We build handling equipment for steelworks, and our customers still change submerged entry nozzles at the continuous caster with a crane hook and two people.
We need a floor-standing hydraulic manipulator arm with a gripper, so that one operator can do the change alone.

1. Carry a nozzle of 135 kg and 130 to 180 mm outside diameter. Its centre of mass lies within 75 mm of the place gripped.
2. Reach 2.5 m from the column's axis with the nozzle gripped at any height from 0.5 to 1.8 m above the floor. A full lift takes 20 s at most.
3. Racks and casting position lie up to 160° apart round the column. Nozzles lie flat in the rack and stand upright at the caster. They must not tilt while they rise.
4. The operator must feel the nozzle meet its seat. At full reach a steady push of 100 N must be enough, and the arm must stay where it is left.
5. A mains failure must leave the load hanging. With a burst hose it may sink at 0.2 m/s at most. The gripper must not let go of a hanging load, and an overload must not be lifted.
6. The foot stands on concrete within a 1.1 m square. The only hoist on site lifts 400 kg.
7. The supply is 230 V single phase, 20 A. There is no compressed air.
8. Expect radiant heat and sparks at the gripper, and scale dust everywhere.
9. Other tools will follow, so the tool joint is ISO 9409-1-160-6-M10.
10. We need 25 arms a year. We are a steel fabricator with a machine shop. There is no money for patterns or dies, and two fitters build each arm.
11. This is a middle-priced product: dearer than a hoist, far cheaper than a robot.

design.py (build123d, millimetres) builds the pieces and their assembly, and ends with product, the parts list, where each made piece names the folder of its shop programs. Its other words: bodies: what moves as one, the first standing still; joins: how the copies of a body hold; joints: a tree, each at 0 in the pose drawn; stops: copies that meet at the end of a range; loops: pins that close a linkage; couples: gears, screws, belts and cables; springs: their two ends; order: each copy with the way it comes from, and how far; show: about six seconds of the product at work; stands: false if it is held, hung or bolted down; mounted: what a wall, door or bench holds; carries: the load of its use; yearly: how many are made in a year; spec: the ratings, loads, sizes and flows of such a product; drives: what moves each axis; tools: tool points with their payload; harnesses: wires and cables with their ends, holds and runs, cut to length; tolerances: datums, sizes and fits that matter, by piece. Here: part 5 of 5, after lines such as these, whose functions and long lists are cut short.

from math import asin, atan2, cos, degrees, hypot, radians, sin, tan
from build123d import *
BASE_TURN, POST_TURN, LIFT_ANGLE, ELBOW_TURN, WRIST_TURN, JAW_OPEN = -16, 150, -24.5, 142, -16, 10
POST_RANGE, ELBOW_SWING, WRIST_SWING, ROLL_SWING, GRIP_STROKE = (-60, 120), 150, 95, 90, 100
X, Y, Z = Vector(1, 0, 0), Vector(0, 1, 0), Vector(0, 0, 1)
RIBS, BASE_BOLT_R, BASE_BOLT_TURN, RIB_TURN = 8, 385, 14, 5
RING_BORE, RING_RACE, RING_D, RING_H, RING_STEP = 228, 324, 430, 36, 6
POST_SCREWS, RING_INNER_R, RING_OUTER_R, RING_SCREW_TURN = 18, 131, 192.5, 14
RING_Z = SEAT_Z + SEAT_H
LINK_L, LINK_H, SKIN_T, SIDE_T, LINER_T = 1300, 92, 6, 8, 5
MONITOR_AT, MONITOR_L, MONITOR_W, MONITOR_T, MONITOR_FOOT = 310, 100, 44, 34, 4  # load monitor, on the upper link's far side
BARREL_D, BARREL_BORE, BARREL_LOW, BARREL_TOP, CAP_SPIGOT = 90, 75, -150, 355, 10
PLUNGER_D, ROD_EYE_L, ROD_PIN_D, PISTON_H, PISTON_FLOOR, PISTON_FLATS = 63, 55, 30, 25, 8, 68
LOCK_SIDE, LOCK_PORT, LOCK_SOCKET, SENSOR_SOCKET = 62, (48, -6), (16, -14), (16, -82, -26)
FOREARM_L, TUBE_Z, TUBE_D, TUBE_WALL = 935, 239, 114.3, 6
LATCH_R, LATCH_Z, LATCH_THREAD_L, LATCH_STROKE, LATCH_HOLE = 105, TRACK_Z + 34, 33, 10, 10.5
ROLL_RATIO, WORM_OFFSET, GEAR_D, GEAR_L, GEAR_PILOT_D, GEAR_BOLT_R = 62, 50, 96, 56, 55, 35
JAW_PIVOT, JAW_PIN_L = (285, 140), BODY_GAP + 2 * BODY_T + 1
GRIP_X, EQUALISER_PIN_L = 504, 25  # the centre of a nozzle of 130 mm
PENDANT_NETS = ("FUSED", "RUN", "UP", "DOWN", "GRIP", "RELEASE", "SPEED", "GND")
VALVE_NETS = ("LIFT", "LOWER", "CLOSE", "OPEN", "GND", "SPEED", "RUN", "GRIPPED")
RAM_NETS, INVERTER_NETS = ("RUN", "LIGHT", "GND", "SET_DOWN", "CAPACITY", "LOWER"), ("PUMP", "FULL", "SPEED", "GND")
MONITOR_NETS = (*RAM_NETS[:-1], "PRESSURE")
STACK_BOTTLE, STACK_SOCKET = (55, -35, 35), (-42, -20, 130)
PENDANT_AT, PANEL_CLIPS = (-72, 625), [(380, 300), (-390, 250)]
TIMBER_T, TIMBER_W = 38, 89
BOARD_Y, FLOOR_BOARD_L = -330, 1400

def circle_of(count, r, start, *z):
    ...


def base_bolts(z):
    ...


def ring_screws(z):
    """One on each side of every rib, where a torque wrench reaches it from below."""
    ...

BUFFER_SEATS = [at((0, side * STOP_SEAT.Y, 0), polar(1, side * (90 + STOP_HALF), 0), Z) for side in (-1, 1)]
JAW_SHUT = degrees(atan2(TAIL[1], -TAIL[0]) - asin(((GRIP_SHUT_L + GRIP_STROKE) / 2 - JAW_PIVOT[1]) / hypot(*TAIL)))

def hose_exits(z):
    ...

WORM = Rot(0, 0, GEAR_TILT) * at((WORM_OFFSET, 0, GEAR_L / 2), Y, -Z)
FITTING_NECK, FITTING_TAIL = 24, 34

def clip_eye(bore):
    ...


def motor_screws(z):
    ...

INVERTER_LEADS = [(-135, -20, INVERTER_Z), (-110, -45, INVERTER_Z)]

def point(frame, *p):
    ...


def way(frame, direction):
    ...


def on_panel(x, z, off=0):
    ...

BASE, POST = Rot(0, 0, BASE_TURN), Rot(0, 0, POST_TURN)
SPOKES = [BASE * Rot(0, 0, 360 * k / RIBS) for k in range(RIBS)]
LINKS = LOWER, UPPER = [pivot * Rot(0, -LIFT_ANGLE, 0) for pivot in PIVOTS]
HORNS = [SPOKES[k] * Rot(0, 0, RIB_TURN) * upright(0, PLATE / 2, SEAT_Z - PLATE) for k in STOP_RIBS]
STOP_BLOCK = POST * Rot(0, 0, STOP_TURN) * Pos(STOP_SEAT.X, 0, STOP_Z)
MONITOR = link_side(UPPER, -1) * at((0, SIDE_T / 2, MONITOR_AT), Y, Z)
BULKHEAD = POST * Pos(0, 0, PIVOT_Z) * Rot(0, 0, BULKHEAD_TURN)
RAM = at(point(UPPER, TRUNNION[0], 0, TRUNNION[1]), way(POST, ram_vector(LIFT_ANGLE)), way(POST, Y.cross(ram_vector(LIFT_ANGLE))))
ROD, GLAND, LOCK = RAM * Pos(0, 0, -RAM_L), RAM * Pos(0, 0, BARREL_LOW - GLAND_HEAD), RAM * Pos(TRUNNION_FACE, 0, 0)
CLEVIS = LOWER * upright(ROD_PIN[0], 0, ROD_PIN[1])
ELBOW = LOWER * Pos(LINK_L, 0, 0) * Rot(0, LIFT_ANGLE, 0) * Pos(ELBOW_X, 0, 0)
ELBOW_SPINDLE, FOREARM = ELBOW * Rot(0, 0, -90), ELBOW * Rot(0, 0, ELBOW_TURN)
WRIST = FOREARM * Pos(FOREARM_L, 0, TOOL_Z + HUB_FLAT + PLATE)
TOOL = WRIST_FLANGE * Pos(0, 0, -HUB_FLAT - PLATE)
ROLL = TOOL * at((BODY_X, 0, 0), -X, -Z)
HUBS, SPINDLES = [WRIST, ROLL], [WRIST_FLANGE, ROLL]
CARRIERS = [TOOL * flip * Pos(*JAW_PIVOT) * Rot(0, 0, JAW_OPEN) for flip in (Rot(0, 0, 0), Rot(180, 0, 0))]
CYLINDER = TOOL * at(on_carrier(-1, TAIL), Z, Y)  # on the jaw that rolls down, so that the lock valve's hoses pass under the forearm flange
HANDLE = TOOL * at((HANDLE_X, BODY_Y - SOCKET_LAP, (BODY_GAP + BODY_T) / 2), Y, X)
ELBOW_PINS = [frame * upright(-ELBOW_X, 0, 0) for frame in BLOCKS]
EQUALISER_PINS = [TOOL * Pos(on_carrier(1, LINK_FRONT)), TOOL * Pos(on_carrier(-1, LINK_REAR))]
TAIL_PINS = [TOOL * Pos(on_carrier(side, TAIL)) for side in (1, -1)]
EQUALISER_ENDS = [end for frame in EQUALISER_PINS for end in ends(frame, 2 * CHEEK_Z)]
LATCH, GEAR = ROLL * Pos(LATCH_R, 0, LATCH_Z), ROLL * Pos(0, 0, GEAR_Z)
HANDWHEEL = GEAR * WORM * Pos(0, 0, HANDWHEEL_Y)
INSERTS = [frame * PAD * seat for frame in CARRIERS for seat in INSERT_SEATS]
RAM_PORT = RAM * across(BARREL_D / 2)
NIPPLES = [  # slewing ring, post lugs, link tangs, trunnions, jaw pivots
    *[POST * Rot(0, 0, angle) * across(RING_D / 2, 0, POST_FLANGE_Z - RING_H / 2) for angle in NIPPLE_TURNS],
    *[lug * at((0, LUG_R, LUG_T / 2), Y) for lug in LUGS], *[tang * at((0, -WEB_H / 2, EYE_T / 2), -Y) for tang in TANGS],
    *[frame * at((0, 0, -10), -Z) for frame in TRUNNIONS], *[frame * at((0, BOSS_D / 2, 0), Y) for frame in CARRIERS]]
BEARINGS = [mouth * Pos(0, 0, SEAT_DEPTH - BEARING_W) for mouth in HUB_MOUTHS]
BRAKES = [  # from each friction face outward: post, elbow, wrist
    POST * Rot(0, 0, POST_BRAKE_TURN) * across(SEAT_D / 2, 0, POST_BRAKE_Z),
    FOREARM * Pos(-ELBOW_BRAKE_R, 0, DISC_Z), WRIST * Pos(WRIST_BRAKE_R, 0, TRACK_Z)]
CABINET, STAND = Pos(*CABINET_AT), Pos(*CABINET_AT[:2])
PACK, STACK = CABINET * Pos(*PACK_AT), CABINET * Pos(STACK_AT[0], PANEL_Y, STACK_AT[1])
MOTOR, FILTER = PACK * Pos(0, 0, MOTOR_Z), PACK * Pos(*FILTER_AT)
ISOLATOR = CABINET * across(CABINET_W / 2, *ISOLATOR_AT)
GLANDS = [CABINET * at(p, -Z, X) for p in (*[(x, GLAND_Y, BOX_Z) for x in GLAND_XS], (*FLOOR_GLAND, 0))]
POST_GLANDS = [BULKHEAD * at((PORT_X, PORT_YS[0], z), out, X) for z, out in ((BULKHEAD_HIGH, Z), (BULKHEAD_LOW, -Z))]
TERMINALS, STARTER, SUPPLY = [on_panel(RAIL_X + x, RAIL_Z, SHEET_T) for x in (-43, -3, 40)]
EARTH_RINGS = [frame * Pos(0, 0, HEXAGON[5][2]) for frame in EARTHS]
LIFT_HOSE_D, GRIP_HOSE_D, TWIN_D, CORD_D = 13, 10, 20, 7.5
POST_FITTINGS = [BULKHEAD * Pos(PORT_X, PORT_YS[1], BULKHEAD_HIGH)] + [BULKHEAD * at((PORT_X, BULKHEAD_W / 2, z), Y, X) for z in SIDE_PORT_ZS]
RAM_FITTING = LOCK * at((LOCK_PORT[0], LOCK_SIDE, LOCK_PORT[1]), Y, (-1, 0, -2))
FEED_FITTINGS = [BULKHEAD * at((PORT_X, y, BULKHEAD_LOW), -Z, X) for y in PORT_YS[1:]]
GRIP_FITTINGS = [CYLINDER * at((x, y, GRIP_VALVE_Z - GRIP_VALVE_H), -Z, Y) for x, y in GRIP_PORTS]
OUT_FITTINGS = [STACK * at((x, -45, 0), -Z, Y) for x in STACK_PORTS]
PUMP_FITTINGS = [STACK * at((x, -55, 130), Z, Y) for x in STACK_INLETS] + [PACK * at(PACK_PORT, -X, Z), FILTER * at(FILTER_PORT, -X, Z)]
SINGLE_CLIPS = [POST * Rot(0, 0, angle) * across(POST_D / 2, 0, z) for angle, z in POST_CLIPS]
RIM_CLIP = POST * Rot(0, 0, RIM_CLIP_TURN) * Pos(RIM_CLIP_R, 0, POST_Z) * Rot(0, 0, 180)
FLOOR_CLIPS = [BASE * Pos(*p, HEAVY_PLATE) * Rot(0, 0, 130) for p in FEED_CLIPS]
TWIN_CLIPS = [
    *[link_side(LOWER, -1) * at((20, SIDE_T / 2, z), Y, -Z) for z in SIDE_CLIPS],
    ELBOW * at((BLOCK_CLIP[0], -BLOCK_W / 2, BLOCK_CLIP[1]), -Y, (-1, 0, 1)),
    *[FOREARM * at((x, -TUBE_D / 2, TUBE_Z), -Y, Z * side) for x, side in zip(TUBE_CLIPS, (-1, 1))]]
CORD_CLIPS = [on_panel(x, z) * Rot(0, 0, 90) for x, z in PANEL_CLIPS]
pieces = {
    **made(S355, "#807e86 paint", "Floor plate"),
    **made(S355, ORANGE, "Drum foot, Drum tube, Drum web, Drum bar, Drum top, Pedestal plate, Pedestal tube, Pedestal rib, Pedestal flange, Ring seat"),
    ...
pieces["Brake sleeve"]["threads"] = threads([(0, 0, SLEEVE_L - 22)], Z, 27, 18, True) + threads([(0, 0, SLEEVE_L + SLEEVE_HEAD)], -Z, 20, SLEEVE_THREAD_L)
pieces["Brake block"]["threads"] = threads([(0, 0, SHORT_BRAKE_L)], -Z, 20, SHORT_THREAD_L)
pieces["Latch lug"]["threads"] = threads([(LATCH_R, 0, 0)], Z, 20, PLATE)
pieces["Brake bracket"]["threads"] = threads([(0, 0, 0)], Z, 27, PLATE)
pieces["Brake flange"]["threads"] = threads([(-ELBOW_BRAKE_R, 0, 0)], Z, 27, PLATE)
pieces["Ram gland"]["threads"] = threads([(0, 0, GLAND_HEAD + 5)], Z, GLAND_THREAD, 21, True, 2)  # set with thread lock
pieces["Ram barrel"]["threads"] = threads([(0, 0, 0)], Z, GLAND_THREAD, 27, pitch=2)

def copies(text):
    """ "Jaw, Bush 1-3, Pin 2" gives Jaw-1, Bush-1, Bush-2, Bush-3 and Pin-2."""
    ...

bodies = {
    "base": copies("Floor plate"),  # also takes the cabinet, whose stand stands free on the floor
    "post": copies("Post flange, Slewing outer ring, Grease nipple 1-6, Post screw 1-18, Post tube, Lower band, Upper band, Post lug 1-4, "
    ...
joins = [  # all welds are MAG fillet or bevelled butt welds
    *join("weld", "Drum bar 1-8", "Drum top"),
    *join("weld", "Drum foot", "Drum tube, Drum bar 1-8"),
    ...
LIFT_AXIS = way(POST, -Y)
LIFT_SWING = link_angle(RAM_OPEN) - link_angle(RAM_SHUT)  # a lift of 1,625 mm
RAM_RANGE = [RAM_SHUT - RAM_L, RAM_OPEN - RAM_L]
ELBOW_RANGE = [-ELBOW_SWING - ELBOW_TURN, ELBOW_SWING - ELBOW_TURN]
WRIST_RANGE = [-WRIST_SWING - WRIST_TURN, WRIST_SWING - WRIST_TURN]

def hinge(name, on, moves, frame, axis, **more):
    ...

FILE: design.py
joints = [  # the hoses limit the ranges of post and wrist
    hinge("post", "base", "post", Pos(0, 0, RING_Z + RING_H / 2), Z, range=POST_RANGE, holds_by=copies("Brake puck, Ring seat")),
    hinge("upper pivot", "post", "upper link", UPPER, LIFT_AXIS),
    hinge("shoulder", "post", "lower link", LOWER, LIFT_AXIS),
    hinge("elbow pivot", "lower link", "elbow upright", ELBOW_PINS[0], LIFT_AXIS),
    hinge("trunnion", "upper link", "ram barrel", RAM, LIFT_AXIS),
    hinge("lift", "ram barrel", "ram plunger", GLAND, way(RAM, -Z), type="slide", range=RAM_RANGE, after={"elbow": -55}),
    hinge("elbow", "elbow upright", "forearm", FOREARM * Pos(0, 0, TUBE_Z), Z, range=ELBOW_RANGE,
          after={"post": 60, "wrist": -40}, holds_by=copies("Brake puck 2, Brake disc")),
    hinge("wrist", "forearm", "wrist", WRIST, Z, range=WRIST_RANGE, after={"elbow": -90}, holds_by=copies("Brake puck 3, Wrist disc")),
    hinge("roll latch", "wrist", "latch pin", LATCH, way(LATCH, Z), type="slide", range=[0, LATCH_STROKE], holds_by=copies("Latch body, Latch pin")),
    hinge("tool roll", "wrist", "gripper", ROLL, way(TOOL, X), range=[0, ROLL_SWING], after={"elbow": -90, "roll latch": LATCH_STROKE},
          holds_by=copies("Roll gear case, Roll worm wheel")),  # the worm holds the load at any angle; at both ends the latch takes the handle's pushes
    hinge("roll handwheel", "wrist", "handwheel", GEAR * WORM, way(HANDWHEEL, Z)),
    hinge("left jaw", "gripper", "left jaw", CARRIERS[0], -Z),
    hinge("right jaw", "gripper", "right jaw", CARRIERS[1], Z),
    hinge("upper equaliser", "left jaw", "upper equaliser", EQUALISER_PINS[0], Z),
    hinge("lower equaliser", "left jaw", "lower equaliser", EQUALISER_PINS[0], Z),
    hinge("cylinder pin", "right jaw", "grip barrel", CYLINDER, Z),
    hinge("grip", "grip barrel", "grip rod", CYLINDER, way(CYLINDER, X), type="slide", range=[0, GRIP_STROKE]),
]

couples = [{"follows": "roll handwheel", "drive": "tool roll", "ratio": ROLL_RATIO, "between": copies("Roll worm, Roll worm wheel"), "unit": True}]

loops = [
    {"between": ["upper link", "elbow upright"], "at": point(ELBOW_PINS[1]), "axis": LIFT_AXIS},
    {"between": ["ram plunger", "lower link"], "at": point(CLEVIS), "axis": LIFT_AXIS},
    {"between": ["upper equaliser", "right jaw"], "at": point(EQUALISER_PINS[1]), "axis": Z},
    {"between": ["lower equaliser", "right jaw"], "at": point(EQUALISER_PINS[1]), "axis": Z},
    {"between": ["grip rod", "left jaw"], "at": point(TAIL_PINS[0]), "axis": Z},
]

stops = [{"joint": joint, "at": end, "between": copies(between)} for joint, ends_at, meet in (
    ("post", POST_RANGE, ("Stop buffer, Stop horn", "Stop buffer 2, Stop horn 2")),
    ("lift", RAM_RANGE, ("Guide piston, Barrel cap", "Guide piston, Ram gland")),
    ("elbow", ELBOW_RANGE, ("Elbow dog, Elbow buffer",) * 2),
    ("wrist", WRIST_RANGE, ("Tool plate, Bumper", "Tool plate, Bumper 2")),
    ("tool roll", (0, ROLL_SWING), ("Roll quadrant, Bumper 3", "Roll quadrant, Bumper 4")),
    ("roll latch", (0, LATCH_STROKE), ("Latch pin, Latch body",) * 2),
    ("grip", (0, GRIP_STROKE), ("Grip rod, Grip barrel",) * 2)) for end, between in zip(ends_at, meet)]

# ---------------------------------------------------------------- product: order of assembly


def put(names, frame=None, direction=Z, travel=60):
    step = {"put": copies(names)}
    return step if frame is None else {**step, "from": way(frame, direction), "travel": travel}


def singly(names, frame, direction=Z, travel=60):
    return [{"put": [name], "from": way(frame, direction), "travel": travel} for name in copies(names)]


def round_corner(name, frame, *moves):
    """The way out from the copy's place, in straight moves."""
    return {"put": copies(name), "path": [way(frame, move) for move in moves]}


def group(name, first, *steps):
    return {"group": name, "steps": [put(first), *steps]}


def both(name, first, frame, direction, travel=60):
    """Two copies that come from opposite sides."""
    return [put(f"{name} {first + k}", frame, direction * side, travel) for k, side in enumerate((1, -1))]


def between_webs(name, first):
    return [round_corner(f"{name} {k}", BASE, first, out) for k, out in enumerate(base_bolts(0), 1)]


def brake(k, spring, screw):
    return [put(name, BRAKES[k - 1], Z, 110) for name in (f"Brake puck {k}", spring, screw, f"Jam nut {k}")]


def bearing(k):
    return put(f"Bearing cone {k}, Bearing cup {k}", BEARINGS[k - 1], -Z)


def link_box(k, link, sides):
    return [put(f"Link eye {2 * k - 1}-{2 * k}", link), put(f"Fork liner {k}", link), put(sides, link)]


def carrier(k):
    frame = CARRIERS[k - 1]
    return group(f"carrier {'AB'[k - 1]}", f"Carrier boss {k}", *both("Carrier cheek", 2 * k - 1, frame, Z), put(f"Carrier face {k}", frame, X),
                 *both("Long bush", 2 * k + 3, frame, Z))


def jaw(k):
    frame, name = CARRIERS[k - 1], f"jaw {'AB'[k - 1]}"
    inserts = [put(names, INSERTS[n - 1], Z, 30) for n in (2 * k - 1, 2 * k) for names in (f"Jaw insert {n}", f"Insert screw {2 * n - 1}-{2 * n}")]
    return [group(name, f"Jaw foot {k}", put(f"Jaw {k}", frame, X), put(f"Jaw pad {k}", frame, X), *inserts), put("@" + name, frame, X),
            *[put(f"{part} {2 * k - 1}-{2 * k}", frame, X) for part in ("Jaw lock washer", "Jaw screw")]]


def set_bearings(k):
    """Of the wrist (1) or the roll joint (2)."""
    return [put(f"{name} {k + 1}", HUBS[k - 1], Z, 90) for name in ("Tab washer", "Lock nut")]


order = [
    put("Floor plate"), put("Levelling screw 1-8", BASE), put("Anchor 1-8", BASE),
    group("drum", "Drum foot", put("Drum tube", BASE), put("Drum web 1-8", BASE, Z, 300), put("Drum top", BASE),
          *[put(f"Drum bar {k + 1}", spoke, X) for k, spoke in enumerate(SPOKES)]),
    put("@drum", BASE), *[step for name in ("Foot washer", "Foot bolt") for step in between_webs(name, Z * 60)],
    group("pedestal", "Pedestal plate", put("Pedestal tube", BASE), put("Pedestal flange", BASE),
          *[put(f"Pedestal rib {k + 1}", spoke * Rot(0, 0, RIB_TURN), X, 350) for k, spoke in enumerate(SPOKES)], put("Ring seat", BASE),
          *[put(f"Stop horn {k}", horn, X) for k, horn in enumerate(HORNS, 1)]),
    put("@pedestal", BASE), put("Pedestal washer 1-8", BASE), put("Pedestal bolt 1-8", BASE, Z, 90), *between_webs("Pedestal nut", Z * -60),
    put("Slewing inner ring, Slewing outer ring", BASE),
    *[round_corner(f"Ring screw {k}", Pos(), Z * -100, Vector(out) * 3) for k, out in enumerate(ring_screws(0), 1)],
    group("post", "Post flange", put("Post tube", POST), put("Lower band", POST, Z, 650), put("Upper band", POST, Z, 80), put("Post lug 1-4", POST, X),
          put("Rear pad", POST, -X), put("Post lid", POST), put("Post head", POST), put("Brake bracket", BRAKES[0]),
          *both("Long bush", 1, POST, -Y), *both("Long bush", 3, POST, -Y)),
    put("@post", POST, Z, 120), put("Head spacer", POST, Z, 120), put("Head lid", POST), put("Head bolt", POST, Z, 130),
    *[round_corner(f"Post screw {k}", POST, Z * 70, out) for k, out in enumerate(circle_of(POST_SCREWS, 500, 0, 0), 1)],
    group("slew stop", "Stop block", *[put(f"Stop buffer {k}", STOP_BLOCK * seat) for k, seat in enumerate(BUFFER_SEATS, 1)]),
    put("@slew stop", STOP_BLOCK, X, 100), put("Stop block screw 1-2", POST),
    put("Brake sleeve", BRAKES[0], Z, 100), *brake(1, "Disc spring pack", "Long brake screw"),
    group("bulkhead", "Bulkhead block", put("Angled fitting 1-3", BULKHEAD, -Z), put("Straight fitting", BULKHEAD),
          put("Straight fitting 2-3", BULKHEAD, Y), *both("Bulkhead gland", 1, BULKHEAD, Z)),
    put("@bulkhead", BULKHEAD, X), put("Bulkhead screw 1-2", BULKHEAD, X, 80),

    group("lower link", "Lower link bottom", *link_box(1, LOWER, "Hose side, Link side"), put("Lower link top", LOWER), put("Link end", LOWER, X),
          put("Link tang", LOWER, X), put("Link doubler", LOWER, -Z), *both("Short bush", 1, LOWER, -Y)),
    put("@lower link", LOWER, X, 100), put("Link pin", LOWER, Y, 320), put("Pin set screw 1-2", LOWER),
    group("ram", "Ram plunger", put("Guide piston", RAM), put("Piston screw", RAM),
          group("gland", "Ram gland", {"put": copies("Guide band 1-2"), "in_place": "opened"}, put("Rod seal", RAM, -Z),
                put("Wiper", RAM, -Z), {"put": copies("Gland back-up ring"), "in_place": "opened"}, put("Gland O-ring", RAM)),
          put("@gland", RAM, -Z, 270),
          group("barrel", "Ram barrel", put("Trunnion block", RAM, -Z, 200), put("Barrel cap", RAM), *both("Short bush", 5, RAM, -Y)),
          put("@barrel", RAM, Z, 450), group("boot", "Ram boot", put("Boot clip", RAM)), put("@boot", RAM, -Z, 170),
          put("Rod eye", RAM, -Z), put("Rod clevis", LOWER, -Z, 80), put("Clevis dowel", LOWER, -Z),
          put("Rod pin", LOWER, Y, 100), put("Pin set screw 5", LOWER, Z, 20), *both("Small cap", 9, CLEVIS, Z), *both("Small cap bolt", 9, CLEVIS, Z),
          group("port", "Port tube", put("Block port O-ring", RAM_PORT), put("Barrel port O-ring", RAM_PORT, -Z)), put("@port", RAM_PORT),
          put("Bleed plug", RAM), put("Valve face O-ring", RAM, X),
          put("Lift lock valve", RAM, X), put("Lift valve screw 1-4", RAM, X, 90), put("Accumulator", RAM, -Z, 15), put("Angled fitting 4", RAM, Y)),
    put("@ram", LOWER, Z, 100), put("Clevis bolt 1-4", LOWER, -Z),
    group("upper link", "Upper link skin", put("Slot liner", UPPER), put("Slot liner 2", UPPER),
          *link_box(2, UPPER, "Monitor side, Link side 2"), put("Upper link skin 2", UPPER),
          put("Link end 2", UPPER, X), put("Link tang 2", UPPER, X), put("Trunnion bracket 1-2", UPPER, -Z), *both("Short bush", 3, UPPER, -Y)),
    put("@upper link", UPPER, Z, 450), put("Link pin 2", UPPER, Y, 320), put("Pin set screw 3-4", UPPER),
    *[step for name in ("Large cap", "Large cap bolt") for k in (1, 3) for step in both(name, k, POST, -Y)],
    put("Shim pack 1-2", RAM, -X, 100), *both("Trunnion pin", 1, POST, -Y), put("Trunnion screw 1-4", POST, -Y), put("Trunnion screw 5-8", POST, Y),
    put("Load monitor", MONITOR), put("Monitor screw 1-4", MONITOR),

    group("elbow", "Elbow block", group("disc", "Brake disc", put("Elbow stop", ELBOW), put("Elbow buffer", ELBOW)), put("@disc", ELBOW),
          put("Disc screw 1-2", ELBOW), put("Disc dowel 1-2", ELBOW), put("Elbow spindle", ELBOW, Z, 110),
          put("Large cap 5", ELBOW, -Z), put("Large cap bolt 5", ELBOW, -Z),
          group("elbow hub", "Elbow hub", put("Brake flange", FOREARM, -Z, 100), put("Hub pad, Tie plate", FOREARM, X), put("Elbow dog", FOREARM, -X),
                bearing(1), bearing(2), put("Lip seal 2", FOREARM, -Z)),
          put("@elbow hub", ELBOW, Z, 570), put("Seal ring", ELBOW, Z, 140), put("Lip seal", ELBOW, Z, 140), put("Tab washer", ELBOW, Z, 130),
          put("Lock nut", ELBOW, Z, 130), put("Brake sleeve 2", BRAKES[1], Z, 100), *brake(2, "Disc spring pack 2", "Long brake screw 2"),
          put("Elbow block 2", ELBOW, Z, 90), put("Spindle cap", ELBOW), put("Spindle screw", ELBOW), put("Cross dowel 1-2", ELBOW, -Y, 110)),
    put("@elbow", ELBOW, X, 100), put("Elbow pin 1-2", ELBOW, Y, 120),
    *[step for name in ("Small cap", "Small cap bolt") for k in (1, 3) for step in both(name, k, POST, -Y)],
    group("forearm", "Forearm root", put("Forearm tube", FOREARM, X), put("Forearm flange", FOREARM, X), put("Flange gusset 1-2", FOREARM, -X),
          put("Forearm strut", FOREARM), put("Forearm tie", FOREARM), put("Tie bar", FOREARM, -X)),
    put("Forearm dowel 1-2", FOREARM, X), put("@forearm", FOREARM, X), *singly("Root bolt 1-4, Tie washer 1-2", FOREARM, X), put("Tie bolt 1-2", FOREARM, X),

    group("tool", "Gripper back", put("Gripper top, Gripper bottom", TOOL, X), put("Handle socket", HANDLE),
          group("roll shaft", "Roll spindle", put("Tool dowel 2", ROLL, -Z), put("Roll quadrant", ROLL, Z, 210), put("Roll key", ROLL, X)),
          put("@roll shaft", ROLL), put("Tool screw 7-12", ROLL),
          group("linkage", "Grip barrel, Grip rod", put("Bleed valve", CYLINDER, -Y), carrier(1), put("@carrier A", TOOL, Y, 100), carrier(2),
                put("@carrier B", TOOL, -Y, 100), put("Cylinder screw 1-2", TOOL, Z, 130), put("Cylinder nut 1-2", TOOL, -Z),
                *both("Equaliser link", 1, TOOL, Z), *[put(f"Equaliser screw {k}", end) for k, end in enumerate(EQUALISER_ENDS, 1)],
                *[round_corner(f"Equaliser nut {k}", TOOL, Z * z, Y * -100, X * 120) for k, z in ((1, -18), (2, 18))],
                *[round_corner(f"Equaliser nut {k}", TOOL, Z * z, Y * -100) for k, z in ((3, -18), (4, 18))]),
          put("@linkage", TOOL, X, 200), put("Shim pack 3-6", TOOL, X, 110), put("Jaw pin 1-2", TOOL, Z, 190),
          *[step for name in ("Small cap", "Small cap bolt") for k in (0, 1) for step in both(name, 5 + 2 * k, CARRIERS[k], Z)],
          put("Grip lock valve", TOOL, -Z), put("Grip valve screw 1-2", TOOL, -Z, 110), put("Straight fitting 4-5", TOOL, -Z),
          put("Fitting cuff 1-2", TOOL, -Z),
          *jaw(1), *jaw(2),
          group("roll hub", "Short hub 2", put("Tool plate", TOOL), put("Latch lug", LATCH, X), put("Bumper 3-4", TOOL, -Z),
                bearing(5), bearing(6), put("Lip seal 4", ROLL, -Z)),
          put("@roll hub", ROLL, Z, 230), *set_bearings(2), put("Latch body, Latch pin", LATCH),
          group("roll gear", "Roll gear case, Roll worm wheel, Roll worm", put("Gear cap", GEAR, -Z), put("Gear screw 1-4", GEAR, -Z),
                put("Handwheel", HANDWHEEL), round_corner("Handwheel pin", HANDWHEEL, Y * 45, Z * 40)),
          put("@roll gear", GEAR, Z, 100), put("Gear cap screw 1-4", GEAR),
          group("wrist shaft", "Short spindle", put("Tool dowel", WRIST, -Z), put("Wrist disc", WRIST, Z, 140)),
          put("@wrist shaft", WRIST), put("Tool screw 1-6", WRIST),
          group("wrist hub", "Forearm flange 2", put("Wrist neck", FOREARM, X), put("Flange gusset 3", FOREARM, X), put("Short hub", FOREARM, X),
                put("Wrist dog", WRIST, -Z), *both("Bumper", 1, WRIST, -Y), bearing(3), bearing(4), put("Lip seal 3", WRIST, -Z)),
          put("@wrist hub", WRIST, Z, 160), *set_bearings(1), put("Hub cap", WRIST), put("Hub cap screw 1-4", WRIST),
          put("Brake block", WRIST), put("Brake block screw 1-2", WRIST, X, 80), *brake(3, "Brake spring", "Short brake screw")),
    put("Forearm dowel 3-4", FOREARM, X),
    put("@tool", FOREARM, X), put("Flange washer 1-4", FOREARM, X), put("Flange bolt 1-4", FOREARM, X, 80), put("Flange nut 1-4", FOREARM, -X),
    group("handle", "Handle rod", put("Handle grip", HANDLE, Z, 110), put("Handle pin 2", HANDLE, -X)),
    put("@handle", HANDLE, Z, 70), put("Handle pin", HANDLE, -X),
    *[put(f"Grease nipple {k}", frame, Z, 20) for k, frame in enumerate(NIPPLES, 1)],
    *[put(name, SINGLE_CLIPS[k]) for k, clip in enumerate(("Cord clip 3", "Single hose clip")) for name in (clip, f"Clip screw {k + 1}")],
    *[put(name, frame) for k, frame in enumerate(TWIN_CLIPS) for name in (f"Twin hose clip {k + 1}", f"Clip screw {k + 3}")],
    put("Single hose clip 2-5", BASE), put("Clip screw 9-12", BASE), put("Single hose clip 6", RIM_CLIP, -X),
    round_corner("Clip screw 13", RIM_CLIP, Z * 20, X * -80),

    group("stand", "Stand upright", put("Stand rail 1-4", STAND, -Y), put("Stand upright 2", STAND, Y), put("Rail screw 1-16", STAND, -Y, 80),
          put("Stand skid 1-2", STAND, -Z), put("Skid screw 1-4", STAND, -Z, 80), put("Stand board", STAND), put("Board screw 1-4", STAND, Z, 80),
          put("Left brace", STAND, -X), put("Brace screw 1-2", STAND, -X, 80), put("Right brace", STAND, X), put("Brace screw 3-4", STAND, X, 80)),
    put("@stand", STAND),
    group("cabinet", "Cabinet shell", put("Cabinet floor", CABINET, -Z), put("Cabinet roof", CABINET), put("Cabinet frame", CABINET, -Y),
          put("Hinge leaf", CABINET, -Y), put("Vent hood 1-2", CABINET), put("Cable gland 7", CABINET, -Z), put("Gland nut 7", CABINET),
          put("Isolator", CABINET, X), put("Isolator screw 1-4", CABINET, -X), put("Earth stud 3", CABINET, Y),
          round_corner("Earth nut 3", CABINET, Y * -40, X * -100, Y * -400)),
    group("panel", "Back panel", put("Earth stud 1-2", CABINET, Y), put("Earth nut 2, Pendant screw", CABINET, -Y)),
    put("@cabinet", CABINET, -Y), put("Panel spacer 1-4", CABINET, -Y), put("@panel", CABINET, -Y, 420), put("Panel bolt 1-4", CABINET, -Y, 90),
    put("Panel washer 1-4", CABINET, Y), put("Panel nut 1-4", CABINET, Y),
    group("valves", "Valve stack", put("Straight fitting 6-8", STACK, -Z), put("Straight fitting 9-10", STACK), put("Grip accumulator", STACK, X)),
    put("@valves", CABINET, -Y, 400), put("Stack screw 1-2", CABINET, -Y, 90),
    group("power pack", "Power pack", put("Pump motor, Pump inverter", PACK),
          *[round_corner(f"Motor screw {k}", PACK, Z * 27, out) for k, out in enumerate(motor_screws(0), 1)], put("Pressure gauge", PACK, -Y),
          put("Straight fitting 11", PACK, -X), put("Level gauge", PACK, X), put("Banjo bolt 1-2", PACK, X)),
    put("@power pack", CABINET, -Y, 400), put("Pack screw 1-4", CABINET, -Y, 400), round_corner("Return filter", CABINET, Z * 15, Y * -400),
    round_corner("Straight fitting 12", CABINET, X * -20, Y * -400),
    group("control box", "Control box", put("Standoff 1-4, Clinch nut 1-6", CABINET, Y, 20), put("Cable gland 1-6", CABINET, -Z),
          put("Gland nut 1-6", CABINET, Z, 20),
          *[put(names, CABINET, -Y, 160) for names in ("DIN rail, Relay board", "DIN rail screw 1-2, Relay board screw 1-4",
                                                       "Terminal block, Motor starter, Power supply")]),
    *[put(names, CABINET, -Y, 400) for names in ("@control box", "Box screw 1-4, Earth nut, Cord clip 1-2")],
    round_corner("Pendant", CABINET, Z * 4, Y * -400), put("Emergency stop button, Cord clip screw 1-2", CABINET, -Y, 400),
    put("Earth nut 4-6", CABINET, -Y), put("Grommet 1-3", CABINET, -Z),
    group("cover", "Control box cover", *both("Box gasket", 1, CABINET, X, 20)), put("@cover", CABINET, -Y, 400), put("Cover screw 1-4", CABINET, -Y, 400),
]

# ---------------------------------------------------------------- product: hoses and wiring
#
# Oil, 100 bar, 0 to 5.5 L/min: pack > valve stack > three feed hoses > bulkhead on the post > lift hose to the ram's lock valve,
#   close and open hoses to the gripper's lock valve. Return: valve stack > tank hose > return filter > tank.
# Lift: the pendant's rocker sets the pump's speed going up, and the proportional valve going down, by gravity with the pump at rest.
#   The lock valve opens only while its coil is fed; its flow limiter keeps the tool under 0.16 m/s if a hose bursts then.
# Load: the empty arm asks 40 to 47 bar with height, and a kilogram 0.12 to 0.13 bar more. So the load monitor on the upper link reads that
#   link's angle and the transducer behind the lock valve, and compares with three curves taught over the whole lift: empty sinking,
#   empty rising, rated load rising. These hold the friction of pivots and seal; the hoses' loss lies ahead of the transducer.
#   SET_DOWN: 10 kg under the empty sinking curve for 0.5 s, which only a support under load or tool brings about; never on the ram's lower stop.
#   LIGHT: less than 10 kg over the empty rising curve. CAPACITY: less than 15 kg over the rated curve. Both drop after 0.3 s.
# Grip: the accumulator feeds the close line through the lock valve's check, so that the jaws follow a load that settles.
#   GRIPPED closes at 92 bar and opens at 85: then the pump tops up by itself, and a load is not lifted.
#   A release begins only on SET_DOWN, and then goes on for as long as both its buttons are held.
#   Lift and grip never share the pump: gripping, topping up, releasing or a refused load stops the lift until the rocker is let go.
# 230 V, 9 A: cord > isolator with 12 A fuses > terminal block > motor starter > inverter on the pump motor, and > power supply.
#   Earth goes from the terminal block to the motor and to a stud through control box and back panel, and from the panel to the cabinet.
# 24 V, 3.7 A: power supply > relay board J1 > fuse > pendant cable (J2) > emergency stop > RUN, which holds the starter in (J4) and feeds
#   every button, switch and relay contact. The valve cable (J3) serves four solenoids of 0.4 A and the grip's pressure switch, the ram
#   cable (J5) the lock valve's coil of 0.4 A, its transducer and, through the monitor lead, the load monitor (0.06 A) and its three
#   outputs, the inverter cable (J6) the run, full speed and set point inputs.


def lead_end(copy, by, frame, spot, out, **more):
    return {"on": copies(copy)[0], "by": by, "at": point(frame, *spot), "out": way(frame, out), **more}


def hose_end(copy, frame):
    out = Z.rotate(Axis.Y, 45 * copy.startswith("Angled"))
    return lead_end(copy, "fitting", frame, Z * FITTING_NECK + out * FITTING_TAIL, out)


def terminals(copy, frame, x, y, z, pitch=7):
    return lead_end(copy, "ferrule", frame, (x, y, z), Y * (y / abs(y)), row=way(frame, X), pitch=pitch)


def inverter_lead(k):
    return lead_end("Pump inverter", "lead", MOTOR, Vector(INVERTER_LEADS[k]) - Z * 15, -Z)


def earth_ring(k, out):
    return lead_end(f"Earth stud {k}", "ring M5", EARTH_RINGS[k - 1], (0, 0, 0), out, row=-Y)


def clipped(copy, frame, bore):
    return {"by": copies(copy)[0], "at": point(frame, 0, *clip_eye(bore)), "along": way(frame, X)}


def gland(k, name="Cable gland", frames=GLANDS):
    return {"by": f"{name}-{k}", "at": point(frames[k - 1], 0, 0, 15), "along": Z}


def jacket_end(k):
    return {"by": "strip", "at": point(GLANDS[k - 1], 0, 0, -14), "along": Z}


def board_plug(ref):
    return {"board": "Relay board-1", "ref": ref}


def via(frame, *spots):
    return [point(frame, *p) for p in spots]


def hose(name, d, start, finish, run, holds=None):
    return {"name": name, "after": "Cord clip screw-1", "ends": {"a": start, "b": finish}, "holds": holds or {}, "runs": [["a", *run, "b"]],
            "cables": [{"kind": "black hydraulic hose", "d": d, "from": "a", "to": "b"}]}


def cable(kind, start, finish, nets, colours, amps):
    return {"kind": kind, "from": start, "to": finish,
            "cores": [[net, str(k), str(k), colour, 0 if net == "PE" else amps] for k, (net, colour) in enumerate(zip(nets, colours), 1)]}


def cores(start, finish, nets, size, colours, amps):
    return [[net, f"{start}.{k}", f"{finish}.{k}", f"{size} mm2 {colour}", 0 if net == "PE" else amps] for k, (net, colour) in enumerate(zip(nets, colours), 1)]


def board_cable(name, kind, nets, amps, unit, run, k, tail, ref, size=0.5, start="unit", before=(), **holds):
    """From a unit through gland k of the control box, where the jacket ends, to a plug on the relay board; before: the runs up to `start`."""
    return {"name": name, "after": "Cord clip screw-1",
            "ends": {"unit": unit, "jacket": jacket_end(k), "board": {**board_plug(ref), "fitted_in_place": True}},
            "holds": {**holds, "gland": gland(k)}, "runs": [*before, [start, *run, "gland", 29, "jacket", tail, "board"]],
            "cables": [cable(kind, "unit", "jacket", nets, CORE_COLOURS, amps)], "wires": cores("jacket", "board", nets, size, CORE_COLOURS, amps)}


MAINS_NETS, MOTOR_NETS, MAINS_COLOURS = ("L", "N", "PE"), ("T1", "T2", "PE"), ("brown", "blue", "green-yellow")
CORE_COLOURS = ("white", "brown", "green", "yellow", "grey", "pink", "blue", "red", "black")
PENDANT_COIL = [(20 + 300 * sin(radians(a)), -265 + 95 * cos(radians(a)), 70 - a / 28) for a in range(45, 1700, 45)]  # on the cabinet's floor
FEED_RUNS = [
    [1620, (320, -25, 1020), (450, -40, 730), (560, -100, 420), (635, -140, 140), (590, -50, 50), "clip", 1575, (690, 620, 70), (665, 1150, 260)],
    [1640, (330, 10, 1020), (470, 0, 740), (585, -55, 430), (660, -100, 150), (610, -10, 50), "clip", 1540, (710, 640, 80), (690, 1150, 270)],
    [1660, (340, 45, 1020), (485, 45, 750), (605, -5, 440), (685, -55, 160), (630, 35, 50), "clip", 1490, (730, 660, 90), (715, 1150, 280)]]

harnesses = [
    hose("Lift hose", LIFT_HOSE_D, hose_end("Straight fitting 1", POST_FITTINGS[0]), hose_end("Angled fitting 4", RAM_FITTING),
         [805, (215, -10, 1420), (300, 20, 1540), (335, 60, 1660), (290, 95, 1750), (200, 105, 1760), "clip",
          990, (-90, 180, 1580), (-160, 180, 1460), (-260, 150, 1370), (-400, 130, 1310), (-560, 150, 1280), (-655, 205, 1295)],
         {"clip": clipped("Single hose clip 1", SINGLE_CLIPS[1], LIFT_HOSE_D)}),
    *[hose(f"{name} feed hose", LIFT_HOSE_D, hose_end(f"Angled fitting {k + 1}", FEED_FITTINGS[k]), hose_end(f"Straight fitting {k + 6}", OUT_FITTINGS[k]),
           FEED_RUNS[k] + via(CABINET, hose_exits(-30)[k], hose_exits(10)[k]), {"clip": clipped(f"Single hose clip {k + 3}", FLOOR_CLIPS[k + 1], LIFT_HOSE_D)})
      for k, name in enumerate(("Lift", "Close", "Open"))],
    *[hose(f"{name} hose", LIFT_HOSE_D, hose_end(f"Straight fitting {k + 11}", PUMP_FITTINGS[k + 2]), hose_end(f"Straight fitting {k + 9}", PUMP_FITTINGS[k]),
           [length, *via(CABINET, spot)]) for k, (name, length, spot) in enumerate((("Pressure", 250, (-85, -135, 435)), ("Tank", 370, (-125, -220, 490))))],
    {"name": "Gripper hoses",
     "ends": {"close in": hose_end("Straight fitting 2", POST_FITTINGS[1]), "open in": hose_end("Straight fitting 3", POST_FITTINGS[2]),
              **{f"{line} out": {**hose_end(f"Straight fitting {k}", frame), "on": "Grip lock valve-1", "drawn": f"Straight fitting-{k}"}
                 for line, k, frame in zip(("close", "open"), (4, 5), GRIP_FITTINGS)}},
     "holds": {**{f"c{k}": clipped(f"Twin hose clip {k}", frame, TWIN_D) for k, frame in enumerate(TWIN_CLIPS, 1)},
               "fork": {"at": point(TWIN_CLIPS[5], -50, *clip_eye(TWIN_D)), "along": -Z}},
     "runs": [["close in", 705, (100, 250, 1235), (-150, 295, 1150), "c1"], ["open in", 685, (100, 240, 1195), (-150, 285, 1125), "c1"],
              ["c1", 332, "c2", 332, "c3", 470, "c4", 1000, (-1400, 850, 470), (-1420, 680, 410), (-1320, 480, 560),
               "c5", 355, (-1250, 335, 990), "c6", 50, "fork"],
              {"via": ["fork", 1010, (-1130, 110, 580), (-1030, -80, 410), (-930, -220, 385), "close out"], "cover": "orange conduit 32"},
              {"via": ["fork", 990, (-1165, 100, 580), (-1075, -90, 415), (-975, -225, 390), "open out"], "cover": "orange conduit 32"}],
     "cables": [{"kind": "black hydraulic hose", "d": GRIP_HOSE_D, "from": f"{line} in", "to": f"{line} out"} for line in ("close", "open")]},

    {"name": "Mains cord",
     "ends": {"isolator": lead_end("Isolator", "lead", ISOLATOR, (0, -115, 40), -Y), "plant": {"by": "open", "at": (1500, 480, 6), "out": (-7, 6, 0)}},
     "holds": {name: {"by": "tape", "on": "Stand board-1", "at": point(STAND, x, BOARD_Y + y, 2 * TIMBER_T + CORD_D / 2), "along": along}
               for name, x, y, along in (("foot", 420, 30, X), ("turn", 0, -35, (7, -6, 0)))},
     "runs": [["isolator", 1085, (1295, 1160, 300), "foot", 535, (900, 1160, 80), (780, 1140, 80), "turn", 931, "plant"]],
     "cables": [cable("3x1.5 cable", "isolator", "plant", MAINS_NETS, MAINS_COLOURS, 9)]},
    {"name": "Supply cable", "after": "Cord clip screw-1",
     "ends": {"isolator": lead_end("Isolator", "lead", ISOLATOR, (0, 0, -14), -Z), "jacket": jacket_end(1),
              "block": terminals("Terminal block", TERMINALS, 0, -30, 36)},
     "holds": {"right": clipped("Cord clip 1", CORD_CLIPS[0], CORD_D), "left": clipped("Cord clip 2", CORD_CLIPS[1], CORD_D), "gland": gland(1)},
     "runs": [["isolator", 510, *via(CABINET, (385, -220, 620), (365, -70, 430)), "right", 1230,
               *via(CABINET, (330, -70, 50), (100, -125, 8), (-250, -130, 8), (-395, -70, 70)),
               "left", 290, "gland", 29, "jacket", 100, "block"]],
     "cables": [cable("3x1.5 cable", "isolator", "jacket", MAINS_NETS, MAINS_COLOURS, 9)],
     "wires": cores("jacket", "block", MAINS_NETS, 1.5, MAINS_COLOURS, 9)},
    {"name": "Motor cable", "after": "Cord clip screw-1",
     "ends": {"motor": inverter_lead(0), "jacket": jacket_end(2),
              "starter": terminals("Motor starter", STARTER, 0, -50, 66, 11),
              "earth": terminals("Terminal block", TERMINALS, 7, -30, 18)},
     "holds": {"gland": gland(2)},
     "runs": [["motor", 640, *via(CABINET, (-10, -235, 510), (-120, -230, 380), (-300, -130, 400)), "gland", 29, "jacket", 70, "starter"],
              ["jacket", 125, "earth"]],
     "cables": [cable("3x1.5 cable", "motor", "jacket", MOTOR_NETS, MAINS_COLOURS, 8.6)],
     "wires": cores("jacket", "starter", MOTOR_NETS[:2], 1.5, MAINS_COLOURS, 8.6) + [["PE", "jacket.3", "earth.1", "1.5 mm2 green-yellow"]]},
    *[{"name": name, "after": "Power supply-1", "ends": {"a": start, "b": finish}, "runs": [["a", *run, "b"]], "wires": wires} for name,
      start, finish, run, wires in (
        ("Starter feed", terminals("Terminal block", TERMINALS, -3.5, 30, 36), terminals("Motor starter", STARTER, -6, 50, 66, 11),
         [90, *via(TERMINALS, (10, 75, 50))], cores("a", "b", MAINS_NETS[:2], 1.5, MAINS_COLOURS, 8.6)),
        ("Power supply feed", terminals("Terminal block", TERMINALS, -3.5, 30, 18), terminals("Power supply", SUPPLY, 0, 45, 25),
         [135, *via(STARTER, (0, 80, 22))], cores("a", "b", MAINS_NETS[:2], 1.5, MAINS_COLOURS, 0.4)),
        ("24 V feed", terminals("Power supply", SUPPLY, 0, 45, 75), board_plug("J1"),
         [105, *via(SUPPLY, (30, 70, 65))], cores("a", "b", ("+24V", "GND"), 0.75, ("red", "black"), 3.1)),
        ("Starter coil", lead_end("Motor starter", "ferrule", STARTER, (0, 36, 80), Z, row=X, pitch=7), board_plug("J4"),
         [195, *via(SUPPLY, (0, 36, 118), (60, 42, 95))], [["RUN", "a.1", "b.1", "0.5 mm2 orange", 0.13], ["GND", "a.2", "b.3", "0.5 mm2 black", 0.13]]))],
    *[{"name": name, "after": "Earth nut-1", "ends": {"a": start, "b": finish}, "runs": [["a", length, "b"]],
       "wires": [["PE", "a.1", "b.1", "1.5 mm2 green-yellow"]]} for name, start, finish, length in (
        ("Earth bond", terminals("Terminal block", TERMINALS, 7, -30, 9), earth_ring(1, -X), 95),
        ("Cabinet bond", earth_ring(2, -Y), earth_ring(3, Y), 95))],
    board_cable("Inverter cable", "4x0.75 screened cable", INVERTER_NETS, 0.02, inverter_lead(1),
                [640, *via(CABINET, (15, -265, 500), (-110, -255, 380), (-270, -145, 400))], 3, 128, "J6", size=0.75),
    board_cable("Ram cable", "6x0.5 robot cable", RAM_NETS, 0.55,
                lead_end("Lift lock valve", "M12 8", LOCK, (LOCK_SOCKET[0], LOCK_SIDE + 12, LOCK_SOCKET[1]), Y, keyed="female plug"),
                [1520, (470, 300, 60), (600, 640, 70), (530, 1150, 260), "floor", 545], 4, 105, "J5", start="plate", before=[
                    ["unit", 975, (-630, 170, 1340), (-520, 110, 1295), (-360, 40, 1320), (-260, -10, 1400), (-190, -70, 1530), (-120, -120, 1630), "post",
                     770, (120, -145, 1690), (240, -100, 1680), (305, -60, 1630), (300, -40, 1550), (220, -45, 1420), "above", 150, "below", 150, "rim"],
                    {"via": ["rim", 1560, (360, -30, 980), (460, -70, 730), (540, -130, 420), (615, -175, 130), (575, -90, 40), "plate"],
                     "cover": "conduit 9"}],
                post=clipped("Cord clip 3", SINGLE_CLIPS[0], CORD_D), plate=clipped("Single hose clip 2", FLOOR_CLIPS[0], LIFT_HOSE_D),
                rim=clipped("Single hose clip 6", RIM_CLIP, LIFT_HOSE_D), floor=gland(7),
                above=gland(1, "Bulkhead gland", POST_GLANDS), below=gland(2, "Bulkhead gland", POST_GLANDS)),
    {"name": "Monitor lead",
     "ends": {"monitor": lead_end("Load monitor", "lead", MONITOR, (MONITOR_L / 2 + 12, 0, MONITOR_T - 12), X),
              "valve": lead_end("Lift lock valve", "M12 8", LOCK, SENSOR_SOCKET, -Y, keyed="male plug")},
     "runs": [["monitor", 290, *via(UPPER, (570, -185, -50)), "valve"]],
     "cables": [cable("6x0.25 robot cable", "monitor", "valve", MONITOR_NETS, CORE_COLOURS, 0.12)]},
    board_cable("Valve cable", "8x0.5 cable", VALVE_NETS, 0.9, lead_end("Valve stack", "M17 9", STACK, Vector(STACK_SOCKET) + Z * 12, Z), [205], 5, 100, "J3"),
    board_cable("Pendant cable", "8x0.5 cable", PENDANT_NETS, 1.6, lead_end("Pendant", "lead", on_panel(*PENDANT_AT), (0, -235, 26), -Y),
                [7000, *via(CABINET, (-45, -110, 300), (-20, -150, 130), *PENDANT_COIL, (-340, -190, 120), (-250, -130, 330))], 6, 100, "J2"),
]

TOOL_KG, PAYLOAD_KG = 135, 135
RAM_FORCE, GRIP_FORCE = 31000, 19600  # N: 63 mm plunger and 50 mm piston at 100 bar
JAW_FORCE = 6900  # N at each pad; at a friction of 0.3 the four inserts hold 5 kN

product = {
    "name": "Hydraulic manipulator arm with foundry gripper",
    "yearly": 25,
    "pieces": pieces,
    "bodies": bodies,
    "joins": joins,
    "joints": joints,
    "couples": couples,
    "loops": loops,
    "stops": stops,
    "springs": [  # the boot only stretches with the ram, and carries no load
        {"copy": "Ram boot-1", "from": ["ram plunger", point(ROD, 0, 0, ROD_EYE_L + 5)], "to": ["ram barrel", point(GLAND, 0, 0, 14)]}],
    "drives": [  # top speeds, on 5.5 L/min; the lift is stepless
        {"joint": "lift", "by": copies("Ram barrel, Ram plunger"), "rated": RAM_FORCE, "peak": RAM_FORCE, "speed": 29, "brake": True},
        {"joint": "grip", "by": copies("Grip barrel, Grip rod"), "rated": GRIP_FORCE, "peak": GRIP_FORCE, "speed": 46, "brake": True}],
    "tools": [{"on": "Gripper top-1", "at": point(TOOL, GRIP_X, 0, 0), "payload_kg": PAYLOAD_KG}],
    "harnesses": harnesses,
    "order": order,
    "show": [
        {"move": {"elbow": -90, "wrist": 16, "roll latch": LATCH_STROKE}, "seconds": 1},
        {"move": {"tool roll": ROLL_SWING}, "seconds": 0.7},
        {"move": {"grip": GRIP_STROKE}, "seconds": 0.7},
        {"move": {"lift": 90}, "seconds": 0.6},
        {"move": {"tool roll": 0}, "seconds": 0.7},
        {"move": {"lift": 260, "roll latch": 0}, "seconds": 0.9},
        {"move": {"post": 70, "elbow": -160, "wrist": 60}, "seconds": 1.3},
        {"move": {"lift": 170}, "seconds": 0.6},
        {"move": {"grip": 0}, "seconds": 0.6}],
    "carries": [{"on": copies("Jaw insert 1-4"), "newtons": round(9.81 * PAYLOAD_KG)}],
    "tolerances": {"together": [  # dowel holes that are reamed through both pieces at assembly
        ["Elbow block", "Elbow spindle"], ["Elbow block", "Brake disc"], ["Hub pad", "Forearm root"], ["Forearm flange", "Forearm flange"]]},
    "stands": False,
    "mounted": copies("Floor plate, Anchor 1-8"),
    "spec": {
        "grams": 1205000,
        "volts": 230, "watts": 1500,
        "work": [{"drive": "lift", "by": "fluid", "out": "shoulder", "travel": round(LIFT_SWING),
                  "newtons": round(9.81 * (TOOL_KG + PAYLOAD_KG) * LINK_L), "rated": RAM_FORCE},
                 {"drive": "grip", "by": "fluid", "out": "left jaw", "travel": round(JAW_OPEN - JAW_SHUT),
                  "newtons": JAW_FORCE * (GRIP_X - JAW_PIVOT[0]), "rated": GRIP_FORCE}],
        "loads": [{"in": name, "bar": 100} for name in copies("Ram barrel, Ram gland")],
        "mates": [[name, "PCD 160"] for name in copies("Short spindle, Roll spindle")],
        "flows": [{"of": "oil", "bar": 100, "in": point(RAM_FITTING, 0, 0, 10), "out": point(RAM, 0, 0, BARREL_TOP - CAP_SPIGOT - 10), "bore": 3}],
    },
}
